**Kick-off: three-axis delta picking robot**

A bakery group wants robots that pick wrapped goods from a belt and set them in trays. It runs its own lines, employs its own fitters and pays for every repair. Plan on 200 robots a year. Works cost should stay near 9,000 euros each, without the control cabinet.

**Work**
- Payload is 1 kg, gripper included, on a working circle of 1,100 mm.
- The tool face works from 1,130 to 1,380 mm below the gantry's underside, and always stays level.
- 60 picks a minute, over 25 mm up, 305 mm across and 25 mm down, through the middle of the circle. Two shifts a day.
- Goods are placed within 0.5 mm either way.

**Place**
- The robot hangs under a flat gantry with a round opening of 220 mm. The customer drills the gantry to our pattern for M12 bolts.
- Nothing may stand more than 200 mm above the gantry's underside.
- Without its arms, the robot must fit the lifting cage, which has a free circle of 800 mm. Mass is 110 kg at most.
- Air is 5 to 40 °C, with flour dust and splashes at cleaning (IP54). Nothing may drip on the goods.

**Connections**
- The cabinet supplies three servo axes at 230 V, 3 kW in all.
- Air at 6 bar arrives above the gantry and is needed below the robot's body.
- Existing grippers have a 10 mm spigot, four M3 screws and a 3 mm pin on a 17.5 mm circle, and a G1/8 port.

**Upkeep and safety**
- One fitter changes a worn forearm joint in ten minutes without special tools.
- A drive is changed with the robot still on the gantry.
- Cables broken by flexing are the group's largest repair bill. We want none.
- The arms must hold when power fails, and a trapped person must be able to free them.

Processes and suppliers are open.

---

**Reaching a wide circle from a small body**

I start with the links, because the working circle fixes them. The shoulders sit on a radius of 190 mm, 392 mm below the gantry, and the platform's joints on a radius of 50. The hardest point for an arm is the far rim at the lowest level. There the wrist is 550 + 190 − 50 = 690 mm inward of the shoulder and 957 mm below it, so 1,180 mm away. An arm of 335 mm out and 30 down (336 straight) with a rod of 910 reaches 1,246. A rod of 800 would reach 1,136 and fail. At that point the arm hangs at about 89 degrees, inside its 100. At the near rim and highest level it rises about 40, inside its 45. The rods swing sideways by asin(550/910) = 37 degrees, and the joints allow 40.

Next comes the drive. In the middle of the circle the rods lean 31.5 degrees, and 1 m/s of the tool turns the arm in its line at 0.522/0.301 = 1.73 rad/s. At 25 m/s², 305 mm takes 0.22 s and each 25 mm stroke 0.06 s. That is 0.35 s of the 0.5 s each way, with the rest left for the gripper. Payload, platform and half the rods come to about 2 kg, so the tool needs 50 N. The busiest shoulder then carries:

- 2/3 × 50/1.73 = 19 N m for the tool;
- 25 × 1.73 × 0.4 = 17 N m for arm and rotor, taking their inertia at the shoulder as 0.4 kg m², an estimate still to be tested;
- about 5 N m for weight.

The total is 41 N m. A 1 kW motor of 3.2 N m through 20:1 gives 3.2 × 20 × 0.94 = 60 N m rated. At 10:1 it gives 30, and tool and weight alone take 24 of that, which leaves little for the arm's inertia. The 20:1 gearing still allows 900 degrees a second, and the path asks for 275. The amplifiers limit the shoulder to 150 N m; the gearbox is rated 90 and takes 200 at peak.

I consider laying each motor level, in line with its shoulder. That saves a bevel stage, but motor and adapter are 296 mm long and start at least 100 mm behind the arm. Their tail would stand 439 mm from the robot's axis, and the lifting cage allows 400. So the motors stand upright on bought right-angle planetary gearboxes, and the body fits a circle of about 685 mm.

**One casting for three shoulders**

The frame is a round column, 250 across with a 9 mm wall, with three I-section ribs and three gearbox blocks 68 mm deep. I estimate it at 29 kg in A356. In iron with the same walls it would weigh 77 kg and take the robot to about 138. To stay under 110, the iron would have to go below 6 mm of wall. At 200 a year a sand casting pays for its pattern and leaves only the working faces to mill. Six outer cores form the outside and one the inside, so everything that crosses a rib has 1.5 degrees of draft sideways. Three pads stand 2 mm proud of the top plate, so only they meet the gantry. Each has two M12 threads.

The upper arms are hollow A356 sand castings, 60 deep and 40 thick with 4.5 mm walls. Moulded carbon arms would be lighter, but an arm of 1.4 kg adds only about 0.05 of the 0.4 kg m². The cost aim settles it for the casting. At the first core port, 90 mm out, 150 N m at the hub leaves 110 N m, and the opened section sees about 14 MPa. Seven M6 screws at 13 N m clamp with about 10.8 kN each. With friction of 0.15 on a 20 mm radius they hold 227 N m against 150. A steel ring spreads their heads over the aluminium.

**Joints that come apart by hand**

Closed ball joints need grease or boots and a tool to open them. I use open cups on hardened stainless balls of 16 mm, with dry acetal liners, and springs that pull each pair of rods together. Each spring gives about 50 N when stretched from 80 to 105.6 mm, so two hold each end with 100 N. The liner runs straight past the ball's equator, so the rod's force cannot wedge the cup off. A fitter unhooks the springs and lifts the rod away.

At the low rim the rods' lever about the shoulder shrinks to 0.20 m, so 150 N m puts 150/0.20/2 = 375 N in a rod. I use 400. The carbon tube, 15 over 12 mm, has a second moment of 1,467 mm⁴. Taking only 100 GPa, it buckles at about 1,750 N. The stud's 7 mm neck, 12 mm from the ball's centre, sees 142 MPa.

Nothing adjusts the parallelograms. Each rod is bonded on a jig to 910 ± 0.05 mm, and the two rods of a pair match within 0.03. They are replaced as marked pairs. The platform is milled and the tool boss, cup liners and spring bushes are turned, so none of them needs a mould.

**Motors that can be repaired, and cables that stay still**

I buy the stator, rotor, brake and encoder, and build them into our own housing. A complete bought motor would be less work, but its plugs would stand outside among the splashes. Ours takes its leads through the face toward the column, and its bearings are catalogue parts. The housing is a sawn extrusion, bored from both ends; flanges and covers are machined from 6061.

Three conduits of 25 mm carry the leads into the column. The power leads unplug at a plate under the turret, the encoder leads at a board on the bottom cover. The turret passes through the gantry and carries two connectors and the air inlet. An 8 mm tube takes the air down to the bottom cover, where a vent opens at 0.1 bar if the tube bursts. No cable on the robot moves in use.

The vent is also the column's drain, and alone it would drip on the goods. Column and turret hold about 20 litres of air, which at 40 °C carries at most 20 × 0.051 = 1 g of water. Warming from 5 to 40 °C and cooling again changes only a ninth of that air. Even with a full change a day, a turned tray under the vent, 54 mm wide and 4 deep inside, takes a week's water, about 8 g. It hangs on two pillars 9 mm below the cover, so the air of a burst tube leaves over its rim. Two screws free it, and it is emptied at each cleaning.

The brakes hold 4 × 20 = 80 N m at each arm. A button in the bottom cover releases all three. With a dead cabinet they would stay shut on a trapped person. So a 24 V battery in the cabinet, which the main switch doesn't cut off, feeds the button and its relay, and the brakes only while the button is held. The three brakes draw at most 2.5 A, and ten minutes take 2.5 × 10/60 = 0.42 Ah. I choose 2.3 Ah, because an old lead battery may give only half of that at this current. The fitter tries the button once a year with the mains off.

**Putting it together and taking it apart**

Each motor goes on its gearbox at the bench, and the drive slides sideways into its block, because the top plate closes the way from above. Glands, conduits, turret and bottom cover follow, then arms, rods, platform and springs. A pin of 8 mm through each block finds a slot in the arm and sets its zero. To change a drive, the fitter takes off the arm, lifts the turret, lowers the cover, unplugs the leads, frees the conduit and withdraws the drive backwards.

**Against the memo**

The model doesn't yet have two things that I call for below: the arms' end stops and the cords that hold rods and platform.

- Payload: 1 kg is in the torque sum, to be tested with the cycle. Circle and height band: met by the geometry. The platform stays level within the tolerances of rods, ball seats and shoulder bores.
- 60 picks a minute: the torque is there, 41 of 60 N m in the middle, and 25 × 3.7 × 0.4 + 8 + 5 = 50 for the strokes at the path's ends, at the upper level. The cycle is to be tested. Life at two shifts a day isn't shown: liner wear and gearbox hours have to be worked out.
- Placing within 0.5 mm: to be tested. Gearbox play of 3 arcmin at all three shoulders lets the tool move by 4/3 × 0.00087/1.73 = 0.7 mm in all at mid-circle. At the low rim, where sideways travel turns two arms by only 0.88 rad/m, it is 0.00087/0.88 = 1.0 mm, the whole band. Weight should hold the teeth on one side at rest. If the errors summed over the circle don't fit, the gearboxes need less play.
- Mass: about 90 kg estimated against 110; to be weighed.
- Space: met. The hoods stand 173 mm above the gantry's underside, the 190 mm turret passes the opening, and the body fits the cage.
- Supply: met, three motors of 1 kW at 230 V.
- Air and gripper: met. The fittings take 10 bar, and the tool boss has the 10 mm bore, four M3 threads and 3 mm pin hole on 17.5 mm, and G1/8. The hose from the body to the tool is the customer's, and it does flex.
- IP54 and 5 to 40 °C: to be tested.
- Drips: the ball joints are dry. The gearboxes rely on their lip seals, to be tested. Water that condenses in the column: met with a cleaning a week, since at most 1 g a day runs through the vent into a tray for 8 g.
- Cables: met, none flexes.
- Forearm joint and drive changes: both can be done on the gantry; the ten minutes are to be tested.
- Holding without power: met, 80 N m against about 10 with all the weight on one level arm. Freeing a trapped person: not shown. The button is 0.9 m above the lowest tool face, so its reach and the push that turns the gearing back have to be worked out; a second, lower button may be needed. When the power fails, the cabinet's battery releases the brakes, with 2.3 Ah against 0.42 for ten minutes. It adds to the cabinet's cost.
- Cost: not costed; quotations must be set against the 9,000 euros. Sand castings, the lack of moulds and standard bearings serve it.

One weak spot can't stay. The arms have no end stops, so the controller alone limits them, and in an overrun the cups come off. Before release each arm needs a padded stop on the frame at either end of its travel, its strength to be worked out for an arm at full speed. One arm can still throw the cups off between its stops, so cords must hold rods and platform to the arms, at some cost in time when a joint is changed; their length, fixings and strength have to be worked out. Two more stay open. The open liners will wear, at a rate to be found before release. The encoder caps end 12 mm under the gantry, so where it covers them, encoder work means taking the drive out; the buyer is to be asked whether the gantry can leave them clear.

design.py (build123d, millimetres) builds the pieces and their assembly, and ends with product, the parts list, where each made piece names the folder of its shop programs. Its other words: bodies: what moves as one, the first standing still; joins: how the copies of a body hold; joints: a tree, each at 0 in the pose drawn; loops: pins that close a linkage; couples: gears, screws, belts and cables; springs: their two ends; cables: drawn only; order: each copy with the way it comes from, and how far; show: about six seconds of the product at work; stands: false if it is held, hung or bolted down; mounted: what a wall, door or bench holds; yearly: how many are made in a year; spec: the ratings, loads, sizes and flows of such a product; drives: what moves each axis; tools: tool points with their payload; tolerances: datums, sizes and fits that matter, by piece. Part 1 of 4:

FILE: design.py
"""Three-axis delta picking robot: 1 kg on a working circle of 1,100 mm, hung from a gantry."""

import math
from functools import cache

from build123d import *


# Linkage. In each of the three chains x runs outward along the arm, y along the shoulder axis.
HEADING = -30  # of the first arm
CHAINS = (0, 120, 240)
SHOULDER_R, SHOULDER_Z = 190, -392
ARM_REACH, ARM_DROP = 335, 30
ROD_LENGTH, ROD_SPACING = 910, 96
WRIST_R = 50
ARM_RANGE = [-45, 100]  # up, down; the controller keeps the tool within 1,100 across and 300 high, where an arm passes 80 only as the others follow
BALL_SWING, ELBOW_SWING, WRIST_SWING = [-40, 40], [-110, 40], [-40, 45]  # sideways, and about the line of a pair of balls
ELBOW_R, ELBOW_Z = SHOULDER_R + ARM_REACH, SHOULDER_Z - ARM_DROP
ROD_LEAN = math.degrees(math.asin((ELBOW_R - WRIST_R) / ROD_LENGTH))
WRIST_Z = ELBOW_Z - ROD_LENGTH * math.cos(math.radians(ROD_LEAN))

# Threads (major diameter: pitch, tap drill) and the holes that screws pass
G18, G14 = 9.73, 13.16  # ISO 228 pipe threads
THREADS = {3: (0.5, 2.5), 4: (0.7, 3.3), 5: (0.8, 4.2), 6: (1, 5), 8: (1.25, 6.8), 12: (1.75, 10.2), 25: (1.5, 23.5), 32: (1.5, 30.5), G18: (0.907, 8.8), G14: (1.337, 11.8)}
CLEAR = {3: 3.4, 4: 4.5, 5: 5.5, 6: 6.6}
HEADS = {3: (5.5, 2.5), 4: (7, 3), 5: (8.5, 4), 6: (10, 5)}  # ISO 4762: head, key
LEAD_IN = 0.5
EDGE_BREAK = 0.5  # on cut edges that a hand or a cable meets
PILOT_PLAY = 0.04
COLUMN_RING = dict(bore=180, cord=2, wide=2.7, deep=1.5)  # O-rings in face grooves, ISO 3601: a ring of 175 is stretched on the inner wall, and so stays in overhead
CAP_RING = dict(bore=64, cord=1.5, wide=2, deep=1.15)  # lies inside the cap's screws
PILOT_RING = dict(cord=1.5, wide=2, deep=1.15, land=2)  # O-rings stretched into a groove round a pilot, behind a land
SLOT_PLAY = 0.02  # across a slot that a dowel clocks; a pilot does the centring

# Frame, from the pads down
FRAME_H, FOOT_STEP = 464, 2  # ribs and blocks stand lower than the column
COLUMN_D, COLUMN_WALL = 250, 9
FOOT_STEP_D, RIM_BREAK = COLUMN_D + 4, (-13, 73)  # the column's rim is broken between these angles, clear of the blocks
PLATE_TOP, PLATE_UNDER, PLATE_SIDE, PLATE_BLEND = -2, -21, 174, 20
EAR_D, EAR_AT = 94, (256, -67)
EAR_ANGLE = math.degrees(math.atan2(EAR_AT[1], EAR_AT[0]))
RELIEF_D, RELIEF_Z, DRAIN_W = 336, -4, 20
SEAT_Z, SEAT_PLAY, THROAT_D = -6, 0.2, 150  # turret seat
CEILING_HOLES = [(EAR_AT[0] + 20, EAR_AT[1] + side * 22) for side in (-1, 1)]  # M12
RIB_W, RIB_OUT, RIB_ROOT, RIB_FLANGE, RIB_WEB = 40, 250, 136, 9, 10
WINDOW_W, WINDOW_H, WINDOW_R, WINDOW_X, WINDOW_Z, WINDOW_EDGE = 70, 80, 20, 185, (-90, -247), 3
BLOCK_X, BLOCK_Y, BLOCK_TOP = (114, 260), (-100, -32), -317
ZERO_PIN_D, ZERO_PIN_R, ZERO_BOSS_D, ZERO_SLOT, ZERO_SLOT_DEEP = 8, 61, 20, 9, 6  # a pin through the block finds the arm's slot when the arm is level
PANEL_W, PANEL_H, PANEL_R, PANEL_DEEP, PANEL_Z = 88, 77, 10, 2, (-89, -231, -373)
PANEL_ANGLE, PANEL_BEVEL = -75, 2.4
CAST_R, CAST_DRAFT = 5, 2
SIDE_DRAFT = 1.5  # cores that are drawn sideways form the outside: the column needs no taper, and what runs across a rib leans from the rib's middle
GLAND_SEAT_R, GLAND_BOSS_D, GLAND_BOSS_H = 111, 48, 6  # a faced boss inside the column takes the gland of each conduit
LEDGE_ID, LEDGE_Z, LEDGE_T, LEDGE_SEAT_D = 172, -446, 14, 220  # carries the bottom cover
EARTH_AT = (0, 82)  # on the turret's seat, which is kept free of paint

# Bottom cover and what it carries
COVER_D, COVER_T, COVER_PCD, COVER_SCREWS = 216, 3.04, 198, 6
UNION_HOLE, UNION_SEAL = 16.5, (16.2, 20, 1.5)  # DIN 7603
VENT_AT, VENT_HOLE, VENT_BORE, VENT_SEAL = (10, -62), 20.5, 14, (20.2, 24, 1.5)  # breathes, drains, and lets a burst air tube blow off
BUTTON_AT, BUTTON_HOLE, BUTTON_HEAD, BUTTON_DEEP = (-58, 22), 19.2, (22, 2), 30  # releases the brakes
BRACKET_X, BRACKET_Y, BRACKET_H, BRACKET_PILLARS = (-42, 54), (41, 60), 82, [(-25, 53), (37, 53)]  # holds the leads above the board
CLIP_T, CLIP_W, CLIP_EYE = 0.6, 10, 5.5  # metal P-clips: band, width, from the cable's skin to the screw
LEAD_D, TRUNK_D, MOTOR_LEAD_D, TAIL_D = 4, 8, 11, 8  # a tail is the sleeved cores from the power connector to the socket of a motor lead
BRACKET_CLIPS, BRACKET_CLIP_Z = [(LEAD_D, -1), (LEAD_D, 39), (LEAD_D, -18), (TRUNK_D, 20), (LEAD_D, -35)], 74  # cable and place: three encoders, trunk, button
STANDOFF_D, STANDOFF_L, STANDOFF_THREAD = 4.2, 12, 5
TRAY_D, TRAY_CUP, TRAY_DEEP, TRAY_FLANGE, TRAY_PCD = 74, (54, 57), (4, 5.5), 1.9, 65  # catches the vent's water; inside and outside of its cup; it ends above the frame's feet
BOARD_L, BOARD_W, BOARD_R, BOARD_T, BOARD_AT, BOARD_HOLES = 100, 76, 3, 1.6, (15, 0), (90, 66)
CELL_AT, CELL_PEGS, CELL_PEG_D = (0, -22), (23.24, -6), 2.64  # the AA holder and its two pegs
TRUNK_SOCKET, LEAD_SOCKETS = (18, 6), [(-27, 26), (0, 26), (27, 26)]
TRUNK_POLES, LEAD_POLES = (2, 6, 2), (2.5, 6, 1)  # pitch, columns, rows
SOCKET_H, SOCKET_WALL, BOARD_PLUG_H = 7, 0.8, 10

# Turret and its fittings
TURRET_D, TURRET_H, TURRET_EDGE = 190, 80, 4
TURRET_WALL, TURRET_LID, TURRET_BOSS, TURRET_PCD, TURRET_SINK, TURRET_SINK_D = 7, 12, 20, 166, 32, 11.5
SCREW_SEAL = (8.25, 11, 1)  # bonded seal M6 under each turret screw
AIR_AT, AIR_BOSS_D, AIR_BOSS_H = (-65, -20), 26, 20
POWER_PLUG = dict(x=-9, w=43, l=73, foot=93, base=29, high=99, top=(41, 62), entry=(27, 80), window=(35, 65), screws=(32, 83), m=4, thread=7.5, rows=8)  # size 10B
SIGNAL_PLUG = dict(x=57, w=29.5, l=63, foot=81, base=27, high=90, top=(27, 48), entry=(20, 69), window=(22, 57), screws=(17.5, 70), m=3, thread=7, rows=5)  # size 10A
JOINT_SIZE, JOINT_CORNER, JOINT_L, JOINT_LAP, JOINT_Y = (18, 12), 2, 27, 12, (22, -22, 0)  # the plug and socket of each motor lead, under the power connector
JOINT_FLANGE, JOINT_BARB, JOINT_PLAY, JOINT_MOUTH = 2, 0.7, 0.3, 6
RACK_SIZE, RACK_T, RACK_R, RACK_Z, RACK_PITCH, RACK_BOSS = (32, 128), 1.9, 6, 22, 112, 22  # the plate that holds these sockets
POST_L, POST_FLATS, POST_STUD, POST_THREAD = 60, 10, 10, 12  # M6 standoffs hang it down into the column, to leave room for the tails' service loops
LOOP_R = 27
TAB_Y, TAB_X, TAB_DOWN = (-30, 40), 19, 76  # its tab, bent down, holds the leads
TAB_CLIP_Z, TAB_BACK_CLIPS, TAB_BACK_Z = -68, [(TRUNK_D, 0), (LEAD_D, 22)], -46  # the motor leads on its face; trunk and button lead on its back
PLUG_FOOT_T, PLUG_WALL, PLUG_CORNER, WINDOW_CORNER = 4, 3, 4, 4
ENTRY_BOSS_D, ENTRY_BOSS_OUT = 38, 48
LEVER_T, LEVER_Z = 2, (22, 32)
ELBOW_STEM, ELBOW_HEAD, ELBOW_HIGH, ELBOW_OUT, ELBOW_HEX, ELBOW_TUBE, ELBOW_NUT_L = 20, 30, 41, 20, 27, 10, 9

# Servo motor, from its mounting face up
DRIVE_Y, MOTOR_FACE_Z = -174, -245
MOTOR_W, MOTOR_NOTCH, MOTOR_NOTCH_R, MOTOR_TOP, MOTOR_EDGE = 120, 21, 18, 208, 1
FLANGE_W, FLANGE_T, FLANGE_CORNER, MOTOR_PCD = 120, 12, 2, 145
SPIGOT_D, SPIGOT_H = 95, 3  # IEC 72 spigot
CAP_D, CAP_TOP, CAP_FOOT_D, CAP_FOOT_T, CAP_EDGE = 82, 233, 92, 4, 2
CAP_BORE, CAP_ROOF, CAP_PCD, CAP_SINK = 63, 3, 73, 4
END_T, END_PILOT_H, END_SEAT_D, END_SPIGOT_H = 12, 7, 101, 2  # flange and end cover have like pilots in the housing
HOUSING_TOP = MOTOR_TOP - END_T
HOUSING_BORE, TIE_PCD, TIE_SINK_D, TIE_SINK = 96, 113, 9.5, 6
STATOR_D, STATOR_BORE, STATOR_Z, WINDING_H, STATOR_SLOTS = 100, 56, (52, 112), 16, 12
STATOR_SHRINK = 0.2  # the housing goes on at 200 C; even the loosest fit grips until housing and stack are at 145 C
ROTOR_BORE, ROTOR_POLES, AIR_GAP = 30, 10, 0.6
FRONT_BEARING, FRONT_BEARING_Z = (25, 52, 15), 8  # 6205 C3
REAR_BEARING, WAVE_H, WAVE_FREE, WAVE_PRESS = (15, 35, 11), 2.5, 4.7, 0.3  # AC6202 C3; its wave spring is squeezed from its free height, and drawn just into what it presses
REAR_SEAT_Z, REAR_HOLE = 206, 24
CREEP_RING, CREEP_RING_IN = dict(cord=1, wide=1.4, deep=0.85), 2  # the anti-creep 6202 has two O-rings in its outer ring: it floats in the warm aluminium seat without turning
FRONT_SEAT_D, REAR_SEAT_D = FRONT_BEARING[0] + 0.011, REAR_BEARING[0] + 0.009  # k5, drawn at the upper limit
REAR_BEARING_Z = REAR_SEAT_Z - WAVE_H - REAR_BEARING[2]
FRONT_BEARING_TOP, RETAINER_NIP = FRONT_BEARING_Z + FRONT_BEARING[2], 0.2  # the outer ring slides into H6 and stands proud of its hub, so that the retainer clamps it, cold or warm
BEARING_HUB_D, BEARING_HUB_TOP, CLIP_ROOM_D, SEAL_LAND_D = 72, FRONT_BEARING_TOP - RETAINER_NIP, 46, 36
RETAINER_D, RETAINER_BORE, RETAINER_T, RETAINER_PCD = 74, 46, 3.04, 62
MOTOR_SEAL = (25, 40, 7)
SHAFT_CLIP, HUB_CLIP = (23.9, 1.2, 1.3), (19, 1.2, 1.3)  # DIN 471: groove, ring, slot
SHAFT_D, SHAFT_OUT, SHAFT_COLLAR_D, SHAFT_COLLAR_H, SHAFT_NECK_D, SHAFT_TAIL_D, SHAFT_TOP = 19, 40, 36, 8, 24, 8, 220
ROTOR_GLUE, SLIP_PLAY = 0.03, 0.02  # the rotor is bonded on its seat; brake hub and encoder slip on theirs
BRAKE_D, BRAKE_H, BRAKE_Z, BRAKE_PCD, BRAKE_EAR, BRAKE_HOLE = 80, 27, 156, 90, (12, 4), 36  # it stands on three lugs of the housing
BRAKE_LUG_W, BRAKE_LUG_Z = 10, 132  # under this the lugs are bored away, for the winding
BRAKE_BORE, BRAKE_HUB, BRAKE_HUB_D, BRAKE_HUB_Z = 20, 28, 35, (166, 182)  # a square hub between a shoulder and a circlip; the disc floats on it
BRAKE_FLANGE, BRAKE_DISC, BRAKE_DISC_D, BRAKE_PLATE, BRAKE_SLEEVE, BRAKE_AIR = 3, 4, 62, 4, 7, 0.15  # drawn released
KEY_W, KEY_L, KEY_DEEP, KEY_Z = 6, 14, 3.5, sum(BRAKE_HUB_Z) / 2  # DIN 6885
KEYWAY_PLACE = 0.02  # plus or minus on each wall of the shaft's keyway, whose width is gauged to N9
ENCODER_D, ENCODER_H, ENCODER_PCD, ENCODER_LIFT, ENCODER_PLATE = 40, 17, 48, 1.5, 0.3  # it rides on the shaft on its own bearings; a spring plate keeps it from turning
ENCODER_BEARING = (12, 18, 4)  # 6701
ENCODER_Z = MOTOR_TOP + END_SPIGOT_H
LEADWAY, LEADWAY_R, LEADWAY_END, LEADWAY_DEEP = (8, 14), 25.5, 46, 12  # the way of the encoder's plug and the earth terminal through the end cover, inside its seal
MOTOR_EARTH_AT, MOTOR_EARTH_TURN = (8.5, 24), 172
CONDUIT_D, CONDUIT_WALL, CONDUIT_Z, CONDUIT_BEND = 25, 1.5, -92, 60
GLAND_FLATS, GLAND_H, GLAND_HEX, GLAND_THREAD, GLAND_SEAL_D, GLAND_SQUEEZE = 41, 36, 8, 10, 30, 1.2  # M32 x 1.5, screwed in from inside the column
INLET_HEX, INLET_D, INLET_L, INLET_THREAD, INLET_GRIP = (30, 5), 28, 22, 8, 15  # the conduit's fitting on the motor, M25 x 1.5

# Adapter between motor and gearbox
ADAPTER_W, ADAPTER_H, ADAPTER_CORNER, ADAPTER_CONE = 116, 63, 5, 12
ADAPTER_FLOOR, ADAPTER_PILOT, ADAPTER_PILOT_H, ADAPTER_PCD = 12, 60, 4, 80
CLAMP_Y, CLAMP_Z = -16, -31  # the access hole, from the motor's axis and face

# Right-angle planetary gearbox, from the point where its axes cross
CASE_W, CASE_CORNER, CASE_UNDER, CASE_SLOPE = 104, 6, 54, (68, 83)
CASE_TOP = MOTOR_FACE_Z - ADAPTER_H - SHOULDER_Z
MOUNT_S, MOUNT_W, MOUNT_T = BLOCK_Y[0] - DRIVE_Y, 110, 7
MOUNT_GRID, MOUNT_EAR = (116, 98), 12  # screws and driver pass beside the case
MOUNT_DOWEL_R, MOUNT_DOWEL_TURN, MOUNT_DOWEL_IN, DOWEL_SLOT = 62, 45, 10, 7
NOSE_D, NOSE_S, OUTPUT_D, OUTPUT_S = 100, 144, 70, 146
OUTPUT_PCD, OUTPUT_PILOT, DOWEL_D = 40, 25, 6  # ISO 9409-1-40, with three more screws
MODULE, RING_TEETH, BACKLASH = 1.25, 72, 0.1
STAGES = [dict(sun=24, planet=24, at=58, wide=10), dict(sun=18, planet=27, at=77, wide=18)]  # 4:1 and 5:1
MITRE_MODULE, MITRE_TEETH, MITRE_FACE = 2.5, 20, 10
PLANET_PIN, CARRIER_D, CARRIER_T = 12, 72, 5
MITRE_BEARING, PINION_BEARINGS, WHEEL_BEARINGS = (25, 47, 12), (31, 62), (31, 44)
OUTPUT_BEARING, OUTPUT_BEARINGS = (60, 85, 17), (101, 119)
INPUT_SEAL, OUTPUT_SEAL = (30, 47, 7), (70, 90, 7)
HUB_CLAMP_D, HUB_CLAMP_Z = 46, (98, 126)

# Upper arm: x along it, y up, z toward the gearbox
ARM_DEEP, ARM_T, ARM_TIP_T, ARM_TAPER, ARM_EDGE, TIP_R = 60, 40, 34, (260, 280), 3, 16
ARM_WALL, ARM_ROOM, ARM_PORT, ARM_PORTS, ARM_DRAFT = 4.5, (46, 312), (44, 20), (90, 240), 1.5
PORT_LEDGE, PORT_SINK, PORT_COVER_T, PORT_COVER_PLAY = 4, 2, 1.52, 0.4  # a cover is bonded flush over each core port, once the hollow is washed and dry
HUB_D, HUB_BACK_D, HUB_BACK = 76, 72, -(DRIVE_Y + OUTPUT_S)
HUB_POCKET_D, HUB_FLOOR, HUB_PILOT_H = 54, 20, 3
HUB_RING_D, HUB_RING_BORE, HUB_RING_T = 53, 27, 3.04  # steel under the heads of the arm's screws
ARM_DOWEL_IN, ARM_DOWEL_PRESS = 9, 0.02  # the dowel is pressed home in the arm on the bench, so that no force goes through the gearbox's bearings
ARM_DOWEL_HEAD, ARM_DOWEL_NOSE = DOWEL_D - 0.08, (0.8, 2)  # its head slides into the flange and only clocks the arm: the pilot centres, the screws' friction carries the torque
ARM_SLOT_PLAY, ARM_SLOT_PLACE = 0.08, 0.03  # at zero the arm's weight lays one wall of its slot on the pin
HUB_CAP_D, HUB_CAP_T, HUB_CAP_SKIRT, HUB_CAP_EDGE = 60, 4, 6, 2.5
HUB_CAP_PRY = (2, 1)  # a step under its rim takes a screwdriver
HUB_CAP_PLAY, HUB_CAP_WALL = 0.1, 3  # its O-ring holds it
STUD_BOSS_D = 26

# Ball joints and rods
BALL_D, STUD_NECK, STUD_NECK_L, STUD_COLLAR, STUD_COLLAR_L, STUD_FLATS, STUD_L = 16, 7, 12, 16, 6, 14, 24
STUD_PILOT, STUD_PILOT_L, STUD_SHANK, STUD_RELIEF = 9, 3, 16, (6.2, 2.5)  # M8
NECK_BLEND, STUD_PLAY, STUD_PLACE = 1.6, 0.02, 0.03  # place: plus or minus on the faces of the studs' seats
STUD_SEAT = ROD_SPACING / 2 - STUD_L
CUP_D, ROD_D, ROD_END_L = 22, 15, 50
CUP_SEAT, CUP_RIM, CUP_FLAT_L, CUP_LEAD_IN = 19.05, 3, 15, 0.3
LINER_PRESS, CUP_PLAY = 0.09, 0.04  # the cup closes the liner by its interference, and the play is what then remains
LINER_HOLE = 5  # lets the air out as the liner is pressed in
LINER_LEAD_IN = 0.2  # from the ball's equator to here the liner is straight, so that the rod's force can't wedge it off; it has no lip
ROD_BORE, ROD_GLUE, ROD_SPIGOT_L, ROD_SPIGOT_BORE = 12, 0.1, 25, 8
ROD_SETTING = 0.25  # left at each end of the tube, so that the bonding jig sets the length
# The bonding jig is a steel bar with two gauge balls ROD_LENGTH apart, and two parallel pegs for the pin holes. Each rod cures on it at 20 C, and is measured between balls.
ROD_LIMITS = dict(length=0.05, pair=0.03, twist=0.5)  # plus or minus between the cups' centres; between the two rods of a pair, which are marked; degrees between a rod's cups
TUBE_LIMITS = dict(length=0.1, bore=0.05)  # plus or minus; plus only
PIN_D, PIN_L, PIN_AT = 4, 38, 36
PIN_PLAY, PIN_CHAMFER = 0.03, 0.3  # ground bar of 5/32 inch
PIN_CLIP, PIN_GROOVE_W, BUSH_GAP = (3.2, 7, 0.6), 0.65, 0.1  # DIN 6799
BUSH_D, BUSH_L, BUSH_GROOVE_D, BUSH_GROOVE_W = 11, 9.5, 8, 1.7  # the close groove holds a hook square to its pin, so that the springs bring a rolled rod back
SPRING_D, SPRING_X = 12, 14  # X: from the axis of a rod
SPRING_WIRE, SPRING_COILS, SPRING_FREE = 1.6, 26, 80  # 50 N as fitted; long hooks keep the coils 13 from the pins
CLIP_X = ROD_D / 2 + BUSH_L + 2 * BUSH_GAP
BUSH_GROOVE_AT = SPRING_X - ROD_D / 2 - BUSH_GAP
SPRING_FITTED = ROD_SPACING + BUSH_GROOVE_D + SPRING_WIRE  # its hooks lie in the grooves of two bushes

# Platform and tool boss, from the plane of the wrist balls
LUG_W, LUG_EDGE, WEB_T, WEB_BLEND, WEB_HOLE_D, WEB_HOLE_R = 20, 4, 9, 8, 12, 28
BOSS_D, BOSS_T, TOOL_D, TOOL_Z, STEM_D, STEM_TOP = 34, 9, 24, -31, 16, 12
BOSS_PCD, TOOL_PCD, TOOL_PILOT, TOOL_PILOT_L = 25, 17.5, 10, 3
TOOL_PIN_D, TOOL_PIN_IN, BOSS_SLOT, BOSS_SLOT_DEEP = 3, 4, 4, 5  # one pin clocks the boss on the platform, another the tool on the boss
BOSS_SLOT_PLAY, BOSS_SLOT_PLACE = 0.04, 0.015  # across the platform's slot; plus or minus on each of its walls

UP, DOWN = (Align.CENTER, Align.CENTER, Align.MIN), (Align.CENTER, Align.CENTER, Align.MAX)


def polar(radius, angle):
    return radius * math.cos(math.radians(angle)), radius * math.sin(math.radians(angle))


def circle_of(pcd, count, start=45):
    return [polar(pcd / 2, start + k * 360 / count) for k in range(count)]


def grid_of(a, b, at=(0, 0)):
    return [(at[0] + i * a / 2, at[1] + j * b / 2) for i, j in ((1, 1), (-1, 1), (-1, -1), (1, -1))]


def turned_by(point, angle):
    return polar(math.hypot(*point), math.degrees(math.atan2(point[1], point[0])) + angle)


def at_height(points, z):
    return [(x, y, z) for x, y in points]


def upward(points, z):
    return [Pos(x, y, z) * FLIP for x, y in points]


def corners(points):
    """A closed outline as (end, via) pairs: via is a point on an arc, or None for a line.
    A third number rounds that corner, or chamfers it if negative; a third pair is the via of an arc that ends there."""
    path = []
    for before, (x, y, *how), after in zip(points[-1:] + points, points, points[1:] + points[:1]):
        if not how or isinstance(how[0], tuple):
            path.append(((x, y), how[0] if how else None))
            continue
        here = Vector(x, y)
        back, on = (Vector(*before[:2]) - here).normalized(), (Vector(*after[:2]) - here).normalized()
        half = math.acos(back.dot(on)) / 2
        leg = how[0] / math.tan(half) if how[0] > 0 else -how[0]
        via = here + (back + on).normalized() * (how[0] / math.sin(half) - how[0])
        path += [(tuple(here + back * leg)[:2], None), (tuple(here + on * leg)[:2], tuple(via)[:2] if how[0] > 0 else None)]
    return [step for last, step in zip(path[-1:] + path, path) if math.dist(last[0], step[0]) > 1e-6]


def sketch(points, plane=Plane.XY):
    path = corners(points)
    edges = [Edge.make_three_point_arc(a, via, b) if via else Edge.make_line(a, b) for (a, _), (b, via) in zip(path[-1:] + path, path)]
    return plane * Face(Wire(edges))


def section(points):
    """Half of a round piece's section, as (radius, z), to revolve about z."""
    return sketch(points, Plane.XZ)


def square(width, corner):
    return [(x, y, corner) for x, y in grid_of(width, width)]


def faces_on(builder, plane):
    return builder.faces().filter_by(lambda face: all(abs((at - plane.origin).dot(plane.z_dir)) < 0.01 for at in map(Vector, face.vertices())))


def drill_depth(size, thread):
    return thread + 3 * THREADS[size][0]


@cache
def tapped(size, thread):
    """A blind tapped hole down from z = 0, with the tap drill's run-on and point."""
    core, deep = THREADS[size][1] / 2, drill_depth(size, thread)
    return Solid.revolve(section([(0, 0), (size / 2, 0), (size / 2, -thread), (core, -thread), (core, -deep), (0, -deep - core * math.tan(math.radians(20)))]), 360, Axis.Z)


@cache
def reamed(d, deep):
    """A bore down from z = 0, with its lead-in."""
    return Solid.revolve(section([(0, 0), (d / 2 + LEAD_IN, 0), (d / 2, -LEAD_IN), (d / 2, -deep), (0, -deep)]), 360, Axis.Z)


def ring(bore, outside, low, high, edge=0):
    how = (-edge,) if edge else ()
    return section([(bore / 2, low, *how), (outside / 2, low, *how), (outside / 2, high, *how), (bore / 2, high, *how)])


def o_ring_groove(size, low):
    middle = size["bore"] + size["cord"]
    return ring(middle - size["wide"], middle + size["wide"], low, low + size["deep"])


def pilot_root(bore):
    """The diameter of the groove in a pilot that seals in this bore."""
    return bore - 2 * PILOT_RING["deep"]


def pilot_groove(bore, middle):
    return ring(pilot_root(bore), bore, middle - PILOT_RING["wide"] / 2, middle + PILOT_RING["wide"] / 2)


def clip_eye(d):
    """From the middle of a cable to the screw of its clip."""
    return d / 2 + CLIP_EYE


FLIP = Rot(180, 0, 0)
RING_BACK = PILOT_RING["land"] + PILOT_RING["wide"] / 2  # from the end of a pilot to the middle of its O-ring
TIE_HOLES, MOTOR_HOLES, ADAPTER_HOLES = (circle_of(pcd, 4) for pcd in (TIE_PCD, MOTOR_PCD, ADAPTER_PCD))
MOUNT_HOLES, MOUNT_DOWEL_AT = grid_of(*MOUNT_GRID), polar(MOUNT_DOWEL_R, MOUNT_DOWEL_TURN)
BOSS_DOWEL_AT, TOOL_PIN_AT = polar(BOSS_PCD / 2, 0), polar(TOOL_PCD / 2, 45)
TURRET_HOLES, BOSS_HOLES, TOOL_HOLES = circle_of(TURRET_PCD, 4), circle_of(BOSS_PCD, 4), circle_of(TOOL_PCD, 4, 0)
COVER_HOLES, BRAKE_HOLES, CAP_HOLES = circle_of(COVER_PCD, COVER_SCREWS, 0), circle_of(BRAKE_PCD, 3, 0), circle_of(CAP_PCD, 4)
ENCODER_HOLES, RETAINER_HOLES = circle_of(ENCODER_PCD, 2), circle_of(RETAINER_PCD, 4)
DOWEL_AT, *OUTPUT_HOLES = circle_of(OUTPUT_PCD, 8, 0)
RACK_HOLES = circle_of(RACK_PITCH, 2, 90)
RACK_BOSSES = [(POWER_PLUG["x"] + x, y) for x, y in RACK_HOLES]
STANDOFFS = grid_of(*BOARD_HOLES, BOARD_AT) + BRACKET_PILLARS
TRAY_HOLES = circle_of(TRAY_PCD, 2, 0)
TRAY_PILLARS = [(VENT_AT[0] + x, VENT_AT[1] + y) for x, y in TRAY_HOLES]  # these hang under the cover
THREAD_DEPTH = {"cover": 8.5, "earth": 7.5, "plug": 10, "rack": 12, "mount": 15, "retainer": 8.5, "tie": 16, "motor": 15, "brake": 9.5, "cap": 6, "encoder": 7, "tail": 9, "ball": 18, "boss": 6, "tool": 6, "port": 8}


# ---------------------------------------------------------------- frame, turret, cover

def plate_outline():
    """A triangle with three round ears, blended into its sides."""
    ear, side, blend = math.hypot(*EAR_AT), PLATE_SIDE, PLATE_BLEND
    rise = side + blend - ear / 2  # of a blend's centre over the ear's, square to the side
    along = ear * math.sin(math.radians(60)) - math.sqrt((EAR_D / 2 + blend) ** 2 - rise**2)
    lean = math.degrees(math.acos(rise / (EAR_D / 2 + blend)))
    start, via, end = (side, along), (side + blend + polar(-blend, -lean / 2)[0], along + polar(-blend, -lean / 2)[1]), (side + blend + polar(-blend, -lean)[0], along + polar(-blend, -lean)[1])
    points = []
    for chain in CHAINS:
        near, far = (lambda p: turned_by(p, chain + EAR_ANGLE - 60)), (lambda p: turned_by((p[0], -p[1]), chain + EAR_ANGLE + 60))
        points += [near(start), (*near(end), near(via)), (*far(end), polar(ear + EAR_D / 2, chain + EAR_ANGLE)), (*far(start), far(via))]
    return points


def across_rib(x, z, out):
    """A rectangle between two x and two z, so far out from the middle of the first rib."""
    return sketch([(x[0], z[0]), (x[1], z[0]), (x[1], z[1]), (x[0], z[1])], Plane.XZ.offset(-EAR_AT[1] - out))


def block_section(out, foot=-FRAME_H):
    less = abs(out) * SIDE_LEAN
    return across_rib((BLOCK_X[0] + less, BLOCK_X[1] - less), (foot, BLOCK_TOP - less), out)


SIDE_LEAN, CAST_LEAN = (math.tan(math.radians(draft)) for draft in (SIDE_DRAFT, CAST_DRAFT))
GLAND_SEATS = [Rot(0, 0, chain + PANEL_ANGLE) * Location((GLAND_SEAT_R, 0, CONDUIT_Z), (0, 90, 0)) for chain in CHAINS]  # z outward


@cache
def frame_casting():
    """The frame without what is cut into it afterwards."""
    rib_y, column, rib_end = EAR_AT[1], COLUMN_D / 2, RIB_OUT - SIDE_LEAN * RIB_W / 2
    with BuildPart() as frame:
        with BuildSketch(Plane.XY.offset(PLATE_UNDER)) as trunk:  # column and ribs
            Circle(column)
            with PolarLocations(0, len(CHAINS)):
                add(sketch([(0, rib_y - RIB_W / 2), (rib_end, rib_y - RIB_W / 2, 2), (RIB_OUT, rib_y), (rib_end, rib_y + RIB_W / 2, 2), (0, rib_y + RIB_W / 2)]))
            fillet([v for v in trunk.vertices() if abs(math.hypot(v.X, v.Y) - column) < 0.01 and abs(v.Y) > 0.01], CAST_R)
        extrude(amount=-FRAME_H - PLATE_UNDER)
        extrude(sketch(plate_outline(), Plane.XY.offset(PLATE_UNDER)), PLATE_TOP - PLATE_UNDER, dir=(0, 0, 1))
        fillet(next(f for f in frame.faces().filter_by(Plane.XY) if f.inner_wires()).inner_wires()[0].edges(), CAST_R - 1)
        with BuildPart(mode=Mode.PRIVATE) as recesses:  # leave each rib an I-section with two windows
            for side in (-1, 1):
                loft([across_rib((RIB_ROOT - out * SIDE_LEAN, RIB_OUT - RIB_FLANGE + out * SIDE_LEAN), (BLOCK_TOP - out * SIDE_LEAN, PLATE_UNDER), side * out) for out in (RIB_WEB / 2, RIB_W)], ruled=True)
            fillet([e for e in recesses.edges() if abs(e.center().Y - rib_y) < RIB_W - 1], CAST_R)
            for side in (-1, 1):
                with BuildSketch(Plane.XZ.offset(side * RIB_WEB - rib_y)):
                    with Locations(*[(WINDOW_X, z) for z in WINDOW_Z]):
                        RectangleRounded(WINDOW_W, WINDOW_H, WINDOW_R)
                extrude(amount=-side * RIB_WEB, taper=SIDE_DRAFT)
            fillet([e for face in recesses.faces().filter_by(Plane.XZ) for rim in face.inner_wires() for e in rim.edges()], WINDOW_EDGE)
        with BuildPart(mode=Mode.PRIVATE) as panels:
            with BuildSketch(Plane.YZ):
                with Locations(*[(0, z) for z in PANEL_Z]):
                    RectangleRounded(PANEL_W, PANEL_H, PANEL_R)
            extrude(amount=column + PANEL_BEVEL)
            Cylinder(column - PANEL_DEEP, FRAME_H, rotation=(0, 0, 180), align=DOWN, mode=Mode.SUBTRACT)
            chamfer([e for e in panels.edges() if all(math.hypot(v.X, v.Y) < column for v in e.vertices())], PANEL_BEVEL)
        with BuildPart(mode=Mode.PRIVATE) as block:  # carries the gearbox
            loft([block_section(y - rib_y) for y in (BLOCK_Y[0], rib_y, BLOCK_Y[1])], ruled=True)
        with PolarLocations(0, len(CHAINS)):
            add(recesses.part, mode=Mode.SUBTRACT)
            add(block.part)
            with Locations((*EAR_AT, 0)):
                Cylinder(EAR_D / 2, -PLATE_TOP, align=DOWN)
        with PolarLocations(0, len(CHAINS), PANEL_ANGLE):
            add(panels.part, mode=Mode.SUBTRACT)
        with BuildSketch(Plane.XY.offset(PLATE_TOP)):  # relief under the gantry, with its drains
            Circle(RELIEF_D / 2)
            with PolarLocations(PLATE_SIDE, len(CHAINS), EAR_ANGLE - 60):
                Rectangle(DRAIN_W, DRAIN_W)
        extrude(amount=RELIEF_Z - PLATE_TOP, mode=Mode.SUBTRACT)
        inside, ledge = column - COLUMN_WALL, LEDGE_Z + LEDGE_T
        roof = (inside, PLATE_UNDER - CAST_LEAN * (inside - THROAT_D / 2), 2 * CAST_R)  # roof and ledge slope, so that the core leaves its box
        revolve(section([(0, 0), (THROAT_D / 2, 0), (THROAT_D / 2, PLATE_UNDER), roof, (inside, ledge + CAST_LEAN * (inside - LEDGE_ID / 2), CAST_R), (LEDGE_ID / 2, ledge),
                         (LEDGE_ID / 2, LEDGE_Z), (LEDGE_SEAT_D / 2, LEDGE_Z), (LEDGE_SEAT_D / 2, -FRAME_H), (0, -FRAME_H)]), Axis.Z, mode=Mode.SUBTRACT)
        with Locations(*GLAND_SEATS):
            Cone(GLAND_BOSS_D / 2, GLAND_BOSS_D / 2 + GLAND_BOSS_H / 3, GLAND_BOSS_H, align=UP)
    return frame.part


COLUMN_FOOT = FOOT_STEP - FRAME_H
RIM_CHAMFER = [(COLUMN_D / 2 - EDGE_BREAK, COLUMN_FOOT), (COLUMN_D / 2 + EDGE_BREAK, COLUMN_FOOT), (COLUMN_D / 2 + EDGE_BREAK, COLUMN_FOOT + 2 * EDGE_BREAK)]


@cache
def make_frame():
    with BuildPart() as frame:
        add(frame_casting())
        Cylinder((TURRET_D + SEAT_PLAY) / 2, -SEAT_Z, align=DOWN, mode=Mode.SUBTRACT)
        with Locations(*at_height(TURRET_HOLES, SEAT_Z)):
            Cylinder(6 / 2, -PLATE_UNDER, align=DOWN, mode=Mode.SUBTRACT)
        with Locations((*EARTH_AT, SEAT_Z)):
            Cylinder(5 / 2, -PLATE_UNDER, align=DOWN, mode=Mode.SUBTRACT)
        revolve(o_ring_groove(COLUMN_RING, LEDGE_Z), Axis.Z, mode=Mode.SUBTRACT)
        with Locations((0, 0, -FRAME_H)):
            Cylinder(FOOT_STEP_D / 2, FOOT_STEP, align=UP, mode=Mode.SUBTRACT)
        faced = [Plane.XY, Plane.XY.offset(-FRAME_H), *[Plane.XZ.rotated((0, 0, chain)).offset(-BLOCK_Y[0]) for chain in CHAINS]]  # pads, feet and gearbox faces
        chamfer([edge for plane in faced for edge in faces_on(frame, plane).edges()], EDGE_BREAK)
        mouths = (SEAT_Z, THROAT_D), (LEDGE_Z, LEDGE_ID), (COLUMN_FOOT, LEDGE_SEAT_D)
        chamfer([edge for z, d in mouths for edge in faces_on(frame, Plane.XY.offset(z)).edges() if math.isclose(edge.length, math.pi * d, abs_tol=0.01)], EDGE_BREAK)
        for chain in CHAINS:
            revolve(Rot(0, 0, chain + RIM_BREAK[0]) * section(RIM_CHAMFER), Axis.Z, RIM_BREAK[1] - RIM_BREAK[0], mode=Mode.SUBTRACT)
        with Locations(*upward(COVER_HOLES, LEDGE_Z)):
            add(tapped(5, THREAD_DEPTH["cover"]), mode=Mode.SUBTRACT)
        for chain in CHAINS:
            with Locations(Rot(0, 0, chain)):
                with Locations(*CEILING_HOLES):
                    add(reamed(12, -PLATE_UNDER), mode=Mode.SUBTRACT)
                with Locations(Location((SHOULDER_R, BLOCK_Y[0], SHOULDER_Z), (90, 0, 0))):  # gearbox seat, H7
                    add(reamed(NOSE_D, BLOCK_Y[1] - BLOCK_Y[0]), mode=Mode.SUBTRACT)
                    with Locations(*MOUNT_HOLES):
                        add(tapped(6, THREAD_DEPTH["mount"]), mode=Mode.SUBTRACT)
                    with Locations(polar(MOUNT_DOWEL_R, -MOUNT_DOWEL_TURN)):
                        add(reamed(DOWEL_D, MOUNT_DOWEL_IN + 1), mode=Mode.SUBTRACT)
                    with Locations((ZERO_PIN_R, 0)):
                        add(reamed(ZERO_PIN_D, BLOCK_Y[1] - BLOCK_Y[0]), mode=Mode.SUBTRACT)
        with Locations(*GLAND_SEATS):  # M32 x 1.5
            Cylinder(32 / 2, COLUMN_D / 2 - GLAND_SEAT_R, align=UP, mode=Mode.SUBTRACT)
    return frame.part


TURRET_PROFILE = [(0, 0), (TURRET_D / 2, 0, -LEAD_IN), (TURRET_D / 2, TURRET_H, TURRET_EDGE), (0, TURRET_H)]


@cache
def turret_room(below=0):
    """The hollow of the turret, drafted, round its bosses; below: the stock on those ends that are machined."""
    roof, slope = TURRET_H - TURRET_LID, CAST_LEAN
    wall = TURRET_D / 2 - TURRET_WALL
    with BuildPart() as room:
        revolve(section([(0, -below), (wall + below * slope, -below), (wall - roof * slope, roof, CAST_R), (0, roof)]), Axis.Z)
        with Locations(*at_height(TURRET_HOLES, -below)):
            Cone(TURRET_BOSS / 2 - below * slope, TURRET_BOSS / 2 + roof * slope, roof + below, align=UP, mode=Mode.SUBTRACT)
        with Locations(*at_height(RACK_BOSSES, RACK_Z)):
            Cone(RACK_BOSS / 2, RACK_BOSS / 2 + (roof - RACK_Z) * slope, roof - RACK_Z, align=UP, mode=Mode.SUBTRACT)
        with Locations((*AIR_AT, TURRET_H - AIR_BOSS_H - below)):
            Cone(AIR_BOSS_D / 2 - below * slope, AIR_BOSS_D / 2 + AIR_BOSS_H * slope, AIR_BOSS_H + below, align=UP, mode=Mode.SUBTRACT)
    return room.part


@cache
def make_turret():
    with BuildPart() as turret:
        revolve(section(TURRET_PROFILE), Axis.Z)
        add(turret_room(), mode=Mode.SUBTRACT)
        revolve(o_ring_groove(COLUMN_RING, 0), Axis.Z, mode=Mode.SUBTRACT)
        with Locations(*at_height(TURRET_HOLES, TURRET_H)):
            CounterBoreHole(CLEAR[6] / 2, TURRET_SINK_D / 2, TURRET_SINK)
        with Locations(*upward(RACK_BOSSES, RACK_Z)):
            add(tapped(6, THREAD_DEPTH["rack"]), mode=Mode.SUBTRACT)
        for plug in (POWER_PLUG, SIGNAL_PLUG):
            with BuildSketch(Plane.XY.offset(TURRET_H)):
                with Locations((plug["x"], 0)):
                    RectangleRounded(*plug["window"], WINDOW_CORNER)
            extrude(amount=-TURRET_LID, mode=Mode.SUBTRACT)
        chamfer([edge for mouth in turret.faces().sort_by(Axis.Z)[-1].inner_wires() for edge in mouth.edges()], EDGE_BREAK)
        with Locations((*AIR_AT, TURRET_H)):
            Cylinder(G14 / 2, AIR_BOSS_H, align=DOWN, mode=Mode.SUBTRACT)
        for plug in (POWER_PLUG, SIGNAL_PLUG):
            with Locations(*at_height(grid_of(*plug["screws"], (plug["x"], 0)), TURRET_H)):
                add(tapped(plug["m"], plug["thread"]), mode=Mode.SUBTRACT)
    return turret.part


RACK_OUTLINE = [(x, y, RACK_R) for x, y in grid_of(*RACK_SIZE)]
RACK_WINDOWS = [[(x, y, JOINT_CORNER) for x, y in grid_of(*[side + JOINT_PLAY for side in JOINT_SIZE], (0, at))] for at in JOINT_Y]
TAB_HOLES = [(y + clip_eye(MOTOR_LEAD_D), TAB_CLIP_Z) for y in JOINT_Y] + [(y - clip_eye(d), TAB_BACK_Z) for d, y in TAB_BACK_CLIPS]
BRACKET_HOLES = [(x + clip_eye(d), BRACKET_CLIP_Z) for d, x in BRACKET_CLIPS]


@cache
def make_socket_plate():
    """Its tab is bent down with a radius of one thickness."""
    tab = [(RACK_SIZE[0] / 2, 0), (TAB_X, 0, RACK_T), (TAB_X, -TAB_DOWN), (TAB_X + RACK_T, -TAB_DOWN), (TAB_X + RACK_T, RACK_T, 2 * RACK_T), (RACK_SIZE[0] / 2, RACK_T)]
    with BuildPart() as plate:
        with BuildSketch():
            add(sketch(RACK_OUTLINE))
            add([sketch(window) for window in RACK_WINDOWS], mode=Mode.SUBTRACT)
            with Locations(*RACK_HOLES):
                Circle(CLEAR[6] / 2, mode=Mode.SUBTRACT)
        extrude(amount=RACK_T)
        extrude(sketch(tab, Plane.XZ.offset(-TAB_Y[0])), TAB_Y[1] - TAB_Y[0], dir=(0, 1, 0))
        fillet(plate.edges().filter_by(Axis.X).group_by(Axis.Z)[0], RACK_R / 2)
        with Locations(*[Location((TAB_X, y, z), (0, 90, 0)) for y, z in TAB_HOLES]):
            Cylinder(3 / 2, RACK_T, align=UP, mode=Mode.SUBTRACT)
    return plate.part


@cache
def make_harness_bracket():
    """An angle of the socket plate's sheet: its foot is screwed to two pillars of the bottom cover, its upright takes the clips."""
    face, toe = BRACKET_Y
    angle = [(toe, 0), (toe, RACK_T), (face + RACK_T, RACK_T, RACK_T), (face + RACK_T, BRACKET_H), (face, BRACKET_H), (face, 0, 2 * RACK_T)]
    with BuildPart() as bracket:
        extrude(sketch(angle, Plane.YZ.offset(BRACKET_X[0])), BRACKET_X[1] - BRACKET_X[0], dir=(1, 0, 0))
        fillet(bracket.edges().filter_by(Axis.Y).group_by(Axis.Z)[-1] + bracket.edges().filter_by(Axis.Z).group_by(Axis.Y)[-1], RACK_R / 2)
        with Locations(*BRACKET_PILLARS):
            Hole(CLEAR[3] / 2)
        with Locations(*[Location((x, face, z), (-90, 0, 0)) for x, z in BRACKET_HOLES]):
            Cylinder(3 / 2, RACK_T, align=UP, mode=Mode.SUBTRACT)
    return bracket.part


COVER_PORTS = [(*AIR_AT, UNION_HOLE), (*VENT_AT, VENT_HOLE), (*BUTTON_AT, BUTTON_HOLE)]


@cache
def make_bottom_cover():
    with BuildPart() as cover:
        with BuildSketch():
            Circle(COVER_D / 2)
            with Locations(*COVER_HOLES):
                Circle(CLEAR[5] / 2, mode=Mode.SUBTRACT)
            with Locations(*STANDOFFS, *TRAY_PILLARS):
                Circle(STANDOFF_D / 2, mode=Mode.SUBTRACT)
            for x, y, d in COVER_PORTS:
                with Locations((x, y)):
                    Circle(d / 2, mode=Mode.SUBTRACT)
        extrude(amount=COVER_T)
    return cover.part


TRAY_OUTSIDE = [(0, -TRAY_DEEP[1]), (TRAY_CUP[1] / 2, -TRAY_DEEP[1], -EDGE_BREAK), (TRAY_CUP[1] / 2, -TRAY_FLANGE), (TRAY_D / 2, -TRAY_FLANGE, -EDGE_BREAK), (TRAY_D / 2, 0, -EDGE_BREAK)]
TRAY_INSIDE = [(TRAY_CUP[0] / 2, 0, -EDGE_BREAK), (TRAY_CUP[0] / 2, -TRAY_DEEP[0], 1), (0, -TRAY_DEEP[0])]


@cache
def make_drip_tray():
    """Its rim is on z = 0, under the openings of the vent."""
    with BuildPart() as tray:
        revolve(section(TRAY_OUTSIDE + TRAY_INSIDE), Axis.Z)
        with Locations(*TRAY_HOLES):
            Hole(CLEAR[3] / 2)
    return tray.part


@cache
def make_battery_board():
    with BuildPart() as board:
        with BuildSketch():
            RectangleRounded(BOARD_L, BOARD_W, BOARD_R)
            with Locations(*grid_of(*BOARD_HOLES)):
                Circle(3.2 / 2, mode=Mode.SUBTRACT)
            with Locations(CELL_AT):
                with Locations(CELL_PEGS, turned_by(CELL_PEGS, 180)):
                    Circle(CELL_PEG_D / 2, mode=Mode.SUBTRACT)
        extrude(amount=BOARD_T)
    return board.part


# ---------------------------------------------------------------- servo motor

def motor_outline():
    """A square with its corners notched for the mounting screws."""
    half, inner = MOTOR_W / 2, MOTOR_W / 2 - MOTOR_NOTCH
    return [(*turned_by(point, turn), r) for turn in (0, 90, 180, 270) for point, r in (((half, inner), 2), ((inner, inner), MOTOR_NOTCH_R), ((inner, half), 2))]


SEAL_TOP = MOTOR_SEAL[2] - SPIGOT_H
END_PILOT_D, FLANGE_PILOT_Z, END_PILOT_Z = END_SEAT_D - PILOT_PLAY, FLANGE_T + END_PILOT_H, HOUSING_TOP - END_PILOT_H
MOTOR_RINGS = FLANGE_PILOT_Z - RING_BACK, END_PILOT_Z + RING_BACK
FLANGE_REAR = [(END_PILOT_D / 2, FLANGE_T), (END_PILOT_D / 2, FLANGE_PILOT_Z, -LEAD_IN), (BEARING_HUB_D / 2, FLANGE_PILOT_Z, 2), (BEARING_HUB_D / 2, BEARING_HUB_TOP, -LEAD_IN)]
FLANGE_BORE = [(FRONT_BEARING[1] / 2, BEARING_HUB_TOP, -LEAD_IN), (FRONT_BEARING[1] / 2, FRONT_BEARING_Z), (CLIP_ROOM_D / 2, FRONT_BEARING_Z), (CLIP_ROOM_D / 2, SEAL_TOP + 1.5), (SEAL_LAND_D / 2, SEAL_TOP + 1.5)]
SEAL_BORE = [(SEAL_LAND_D / 2, SEAL_TOP), (MOTOR_SEAL[1] / 2, SEAL_TOP), (MOTOR_SEAL[1] / 2, -SPIGOT_H, -LEAD_IN)]
FLANGE_FRONT = [((SPIGOT_D - PILOT_PLAY) / 2, -SPIGOT_H, -LEAD_IN), ((SPIGOT_D - PILOT_PLAY) / 2, 0)]


@cache
def make_motor_flange():
    with BuildPart() as flange:
        revolve(section([*FLANGE_FRONT, (FLANGE_W, 0), (FLANGE_W, FLANGE_T), *FLANGE_REAR, *FLANGE_BORE, *SEAL_BORE]), Axis.Z)
        extrude(sketch(square(FLANGE_W, -FLANGE_CORNER)), BEARING_HUB_TOP, both=True, mode=Mode.INTERSECT)
        chamfer([edge for z in (0, FLANGE_T) for edge in faces_on(flange, Plane.XY.offset(z))[0].outer_wire().edges()], EDGE_BREAK)
        revolve(pilot_groove(END_SEAT_D, MOTOR_RINGS[0]), Axis.Z, mode=Mode.SUBTRACT)
        with Locations(*at_height(RETAINER_HOLES, BEARING_HUB_TOP)):
            add(tapped(4, THREAD_DEPTH["retainer"]), mode=Mode.SUBTRACT)
        with Locations(*MOTOR_HOLES):
            Hole(CLEAR[6] / 2)
        with Locations(FLIP):
            with Locations(*TIE_HOLES):
                CounterBoreHole(CLEAR[5] / 2, TIE_SINK_D / 2, TIE_SINK)
    return flange.part


@cache
def make_bearing_retainer():
    with BuildPart() as retainer:
        revolve(ring(RETAINER_BORE, RETAINER_D, 0, RETAINER_T), Axis.Z)
        with Locations(*RETAINER_HOLES):
            Hole(CLEAR[4] / 2)
    return retainer.part


STATOR_FIT, RING_LEAD_IN = STATOR_D - STATOR_SHRINK, 1
STATOR_SEAT = [(END_SEAT_D / 2, FLANGE_T, -RING_LEAD_IN), (END_SEAT_D / 2, FLANGE_PILOT_Z + 1), (STATOR_FIT / 2, FLANGE_PILOT_Z + 3), (STATOR_FIT / 2, STATOR_Z[1]), (HOUSING_BORE / 2, STATOR_Z[1])]
END_SEAT = [(HOUSING_BORE / 2, BRAKE_Z), (END_SEAT_D / 2, BRAKE_Z), (END_SEAT_D / 2, HOUSING_TOP, -RING_LEAD_IN)]
INLET_Z = CONDUIT_Z - MOTOR_FACE_Z
INWARD = Rot(0, -90, 0)  # from z to the motor's side that faces the column

@cache
def make_motor_housing():
    with BuildPart() as housing:
        revolve(section([*STATOR_SEAT, *END_SEAT, (MOTOR_W, HOUSING_TOP), (MOTOR_W, FLANGE_T)]), Axis.Z)
        extrude(sketch(motor_outline()), MOTOR_TOP, both=True, mode=Mode.INTERSECT)
        chamfer(housing.faces().sort_by(Axis.Z)[0].outer_wire().edges(), EDGE_BREAK)
        with BuildSketch(Plane.XY.offset(BRAKE_LUG_Z)):
            with PolarLocations(BRAKE_PCD / 2, len(BRAKE_HOLES)):
                SlotCenterPoint((BRAKE_LUG_W / 4, 0), (0, 0), BRAKE_LUG_W)
        extrude(amount=BRAKE_Z - BRAKE_LUG_Z)
        with Locations(*at_height(BRAKE_HOLES, BRAKE_Z)):
            add(tapped(4, THREAD_DEPTH["brake"]), mode=Mode.SUBTRACT)
        with Locations(Pos(0, 0, HOUSING_TOP), Pos(0, 0, FLANGE_T) * FLIP):
            with Locations(*TIE_HOLES):
                add(tapped(5, THREAD_DEPTH["tie"]), mode=Mode.SUBTRACT)
        with Locations(Pos(0, 0, INLET_Z) * INWARD):  # M25 x 1.5 for the conduit's fitting
            Cylinder(25 / 2, MOTOR_W, align=UP, mode=Mode.SUBTRACT)
    return housing.part


END_PILOT = [(END_PILOT_D / 2, END_PILOT_Z, -LEAD_IN), (END_PILOT_D / 2, HOUSING_TOP)]
END_SPIGOT = [((CAP_BORE - SEAT_PLAY) / 2, MOTOR_TOP), ((CAP_BORE - SEAT_PLAY) / 2, ENCODER_Z, -LEAD_IN)]
END_BORE = [(REAR_HOLE / 2, ENCODER_Z), (REAR_HOLE / 2, REAR_SEAT_Z), (REAR_BEARING[1] / 2, REAR_SEAT_Z), (REAR_BEARING[1] / 2, END_PILOT_Z, -LEAD_IN)]
LEAD_CHANNEL = [(x, y, LEADWAY[0] / 2) for x, y in grid_of(LEADWAY_END - LEADWAY_R + LEADWAY[0] / 2, LEADWAY[1], ((LEADWAY[0] / 2 - LEADWAY_END - LEADWAY_R) / 2, 0))]


@cache
def make_motor_end_cover():
    with BuildPart() as cover:
        revolve(section([*END_PILOT, (MOTOR_W, HOUSING_TOP), (MOTOR_W, MOTOR_TOP), *END_SPIGOT, *END_BORE]), Axis.Z)
        extrude(sketch(motor_outline()), CAP_TOP, both=True, mode=Mode.INTERSECT)
        chamfer(cover.faces().filter_by(Plane.XY).sort_by(Axis.Z)[-2].outer_wire().edges(), MOTOR_EDGE)
        revolve(pilot_groove(END_SEAT_D, MOTOR_RINGS[1]), Axis.Z, mode=Mode.SUBTRACT)
        with Locations(*at_height(TIE_HOLES, MOTOR_TOP)):
            CounterBoreHole(CLEAR[5] / 2, TIE_SINK_D / 2, TIE_SINK)
        revolve(o_ring_groove(CAP_RING, MOTOR_TOP - CAP_RING["deep"]), Axis.Z, mode=Mode.SUBTRACT)
        with Locations(*at_height(CAP_HOLES, MOTOR_TOP)):
            add(tapped(3, THREAD_DEPTH["cap"]), mode=Mode.SUBTRACT)
        with Locations(*at_height(ENCODER_HOLES, ENCODER_Z)):
            add(tapped(3, THREAD_DEPTH["encoder"]), mode=Mode.SUBTRACT)
        with Locations((*MOTOR_EARTH_AT, ENCODER_Z)):
            add(tapped(4, THREAD_DEPTH["earth"]), mode=Mode.SUBTRACT)
        extrude(sketch(LEAD_CHANNEL, Plane.XY.offset(END_PILOT_Z)), LEADWAY_DEEP, dir=(0, 0, 1), mode=Mode.SUBTRACT)  # the leads pass over the brake here
        with BuildSketch(Plane.XY.offset(END_PILOT_Z)):
            with Locations((-LEADWAY_R, 0)):
                SlotOverall(LEADWAY[1], LEADWAY[0], rotation=90)
        extrude(amount=ENCODER_Z - END_PILOT_Z, mode=Mode.SUBTRACT)
    return cover.part


CAP_OUTSIDE = [(CAP_FOOT_D / 2, MOTOR_TOP), (CAP_FOOT_D / 2, MOTOR_TOP + CAP_FOOT_T, -2), (CAP_D / 2, MOTOR_TOP + CAP_FOOT_T, 1), (CAP_D / 2, CAP_TOP, CAP_EDGE), (0, CAP_TOP)]
CAP_INSIDE = [(0, CAP_TOP - CAP_ROOF), (CAP_BORE / 2, CAP_TOP - CAP_ROOF, 1), (CAP_BORE / 2, MOTOR_TOP, -LEAD_IN)]


@cache
def make_encoder_cap():
    with BuildPart() as cap:
        revolve(section(CAP_OUTSIDE + CAP_INSIDE), Axis.Z)
        with Locations(*at_height(CAP_HOLES, CAP_TOP)):
            CounterBoreHole(CLEAR[3] / 2, 6 / 2, CAP_SINK)
    return cap.part


ROTOR_SEAT, BRAKE_SEAT, ENCODER_SEAT = ROTOR_BORE - ROTOR_GLUE, BRAKE_BORE - SLIP_PLAY, SHAFT_TAIL_D - SLIP_PLAY
SHAFT_PROFILE = [(0, -SHAFT_OUT), (SHAFT_D / 2, -SHAFT_OUT, -1), (SHAFT_D / 2, -SPIGOT_H - 3, 1), (FRONT_SEAT_D / 2, -SPIGOT_H - 3, -1), (FRONT_SEAT_D / 2, FRONT_BEARING_TOP),
                 (ROTOR_SEAT / 2, FRONT_BEARING_TOP, -LEAD_IN), (ROTOR_SEAT / 2, STATOR_Z[1]), (SHAFT_COLLAR_D / 2, STATOR_Z[1], -LEAD_IN), (SHAFT_COLLAR_D / 2, STATOR_Z[1] + SHAFT_COLLAR_H, -LEAD_IN),
                 (SHAFT_NECK_D / 2, STATOR_Z[1] + SHAFT_COLLAR_H, 2), (SHAFT_NECK_D / 2, BRAKE_HUB_Z[0], -LEAD_IN), (BRAKE_SEAT / 2, BRAKE_HUB_Z[0]),
                 (BRAKE_SEAT / 2, REAR_BEARING_Z, -LEAD_IN), (REAR_SEAT_D / 2, REAR_BEARING_Z), (REAR_SEAT_D / 2, ENCODER_Z, -LEAD_IN),
                 (ENCODER_SEAT / 2, ENCODER_Z), (ENCODER_SEAT / 2, SHAFT_TOP, -LEAD_IN), (0, SHAFT_TOP)]


@cache
def make_motor_shaft():
    with BuildPart() as shaft:
        revolve(section(SHAFT_PROFILE), Axis.Z)
        revolve(section(grid_of(2, SHAFT_CLIP[2], (SHAFT_CLIP[0] / 2 + 1, FRONT_BEARING_Z - SHAFT_CLIP[2] / 2))), Axis.Z, mode=Mode.SUBTRACT)
        revolve(section(grid_of(2, HUB_CLIP[2], (HUB_CLIP[0] / 2 + 1, BRAKE_HUB_Z[1] + HUB_CLIP[2] / 2))), Axis.Z, mode=Mode.SUBTRACT)
        with BuildSketch(Plane.YZ.offset(BRAKE_BORE / 2 - KEY_DEEP)):  # the brake's key
            with Locations((0, KEY_Z)):
                SlotOverall(KEY_L, KEY_W, rotation=90)
        extrude(amount=KEY_W, mode=Mode.SUBTRACT)
        with Locations((0, 0, SHAFT_TOP)):
            add(tapped(4, THREAD_DEPTH["tail"]), mode=Mode.SUBTRACT)
    return shaft.part


ADAPTER_REACH = ADAPTER_W / math.sqrt(2)  # from the axis to a corner
ADAPTER_OUTSIDE = [(ADAPTER_W / 2 - 1, -ADAPTER_H), (ADAPTER_REACH, ADAPTER_CONE + 2 - ADAPTER_H), (ADAPTER_REACH, 0)]
ADAPTER_INSIDE = [(SPIGOT_D / 2, 0, -LEAD_IN), (SPIGOT_D / 2, ADAPTER_FLOOR - ADAPTER_H, 1), (ADAPTER_PILOT / 2, ADAPTER_FLOOR - ADAPTER_H), (ADAPTER_PILOT / 2, -ADAPTER_H, -LEAD_IN)]


@cache
def make_motor_adapter():
    with BuildPart() as adapter:
        revolve(section(ADAPTER_OUTSIDE + ADAPTER_INSIDE), Axis.Z)
        extrude(sketch(square(ADAPTER_W, -ADAPTER_CORNER)), ADAPTER_H, both=True, mode=Mode.INTERSECT)
        with Locations(*MOTOR_HOLES):
            add(tapped(6, THREAD_DEPTH["motor"]), mode=Mode.SUBTRACT)
        with Locations(*ADAPTER_HOLES):
            Hole(CLEAR[6] / 2)
        with Locations(Location((0, CLAMP_Y, CLAMP_Z), (0, 90, 0))):  # for the key of the input clamp
            Cylinder(THREADS[8][1] / 2, ADAPTER_W, align=UP, mode=Mode.SUBTRACT)
            with Locations((0, 0, ADAPTER_W / 2)):  # its thread ends short, so that the plug can't fall in
                Cylinder(8 / 2, THREAD_DEPTH["plug"], align=DOWN, mode=Mode.SUBTRACT)
    return adapter.part
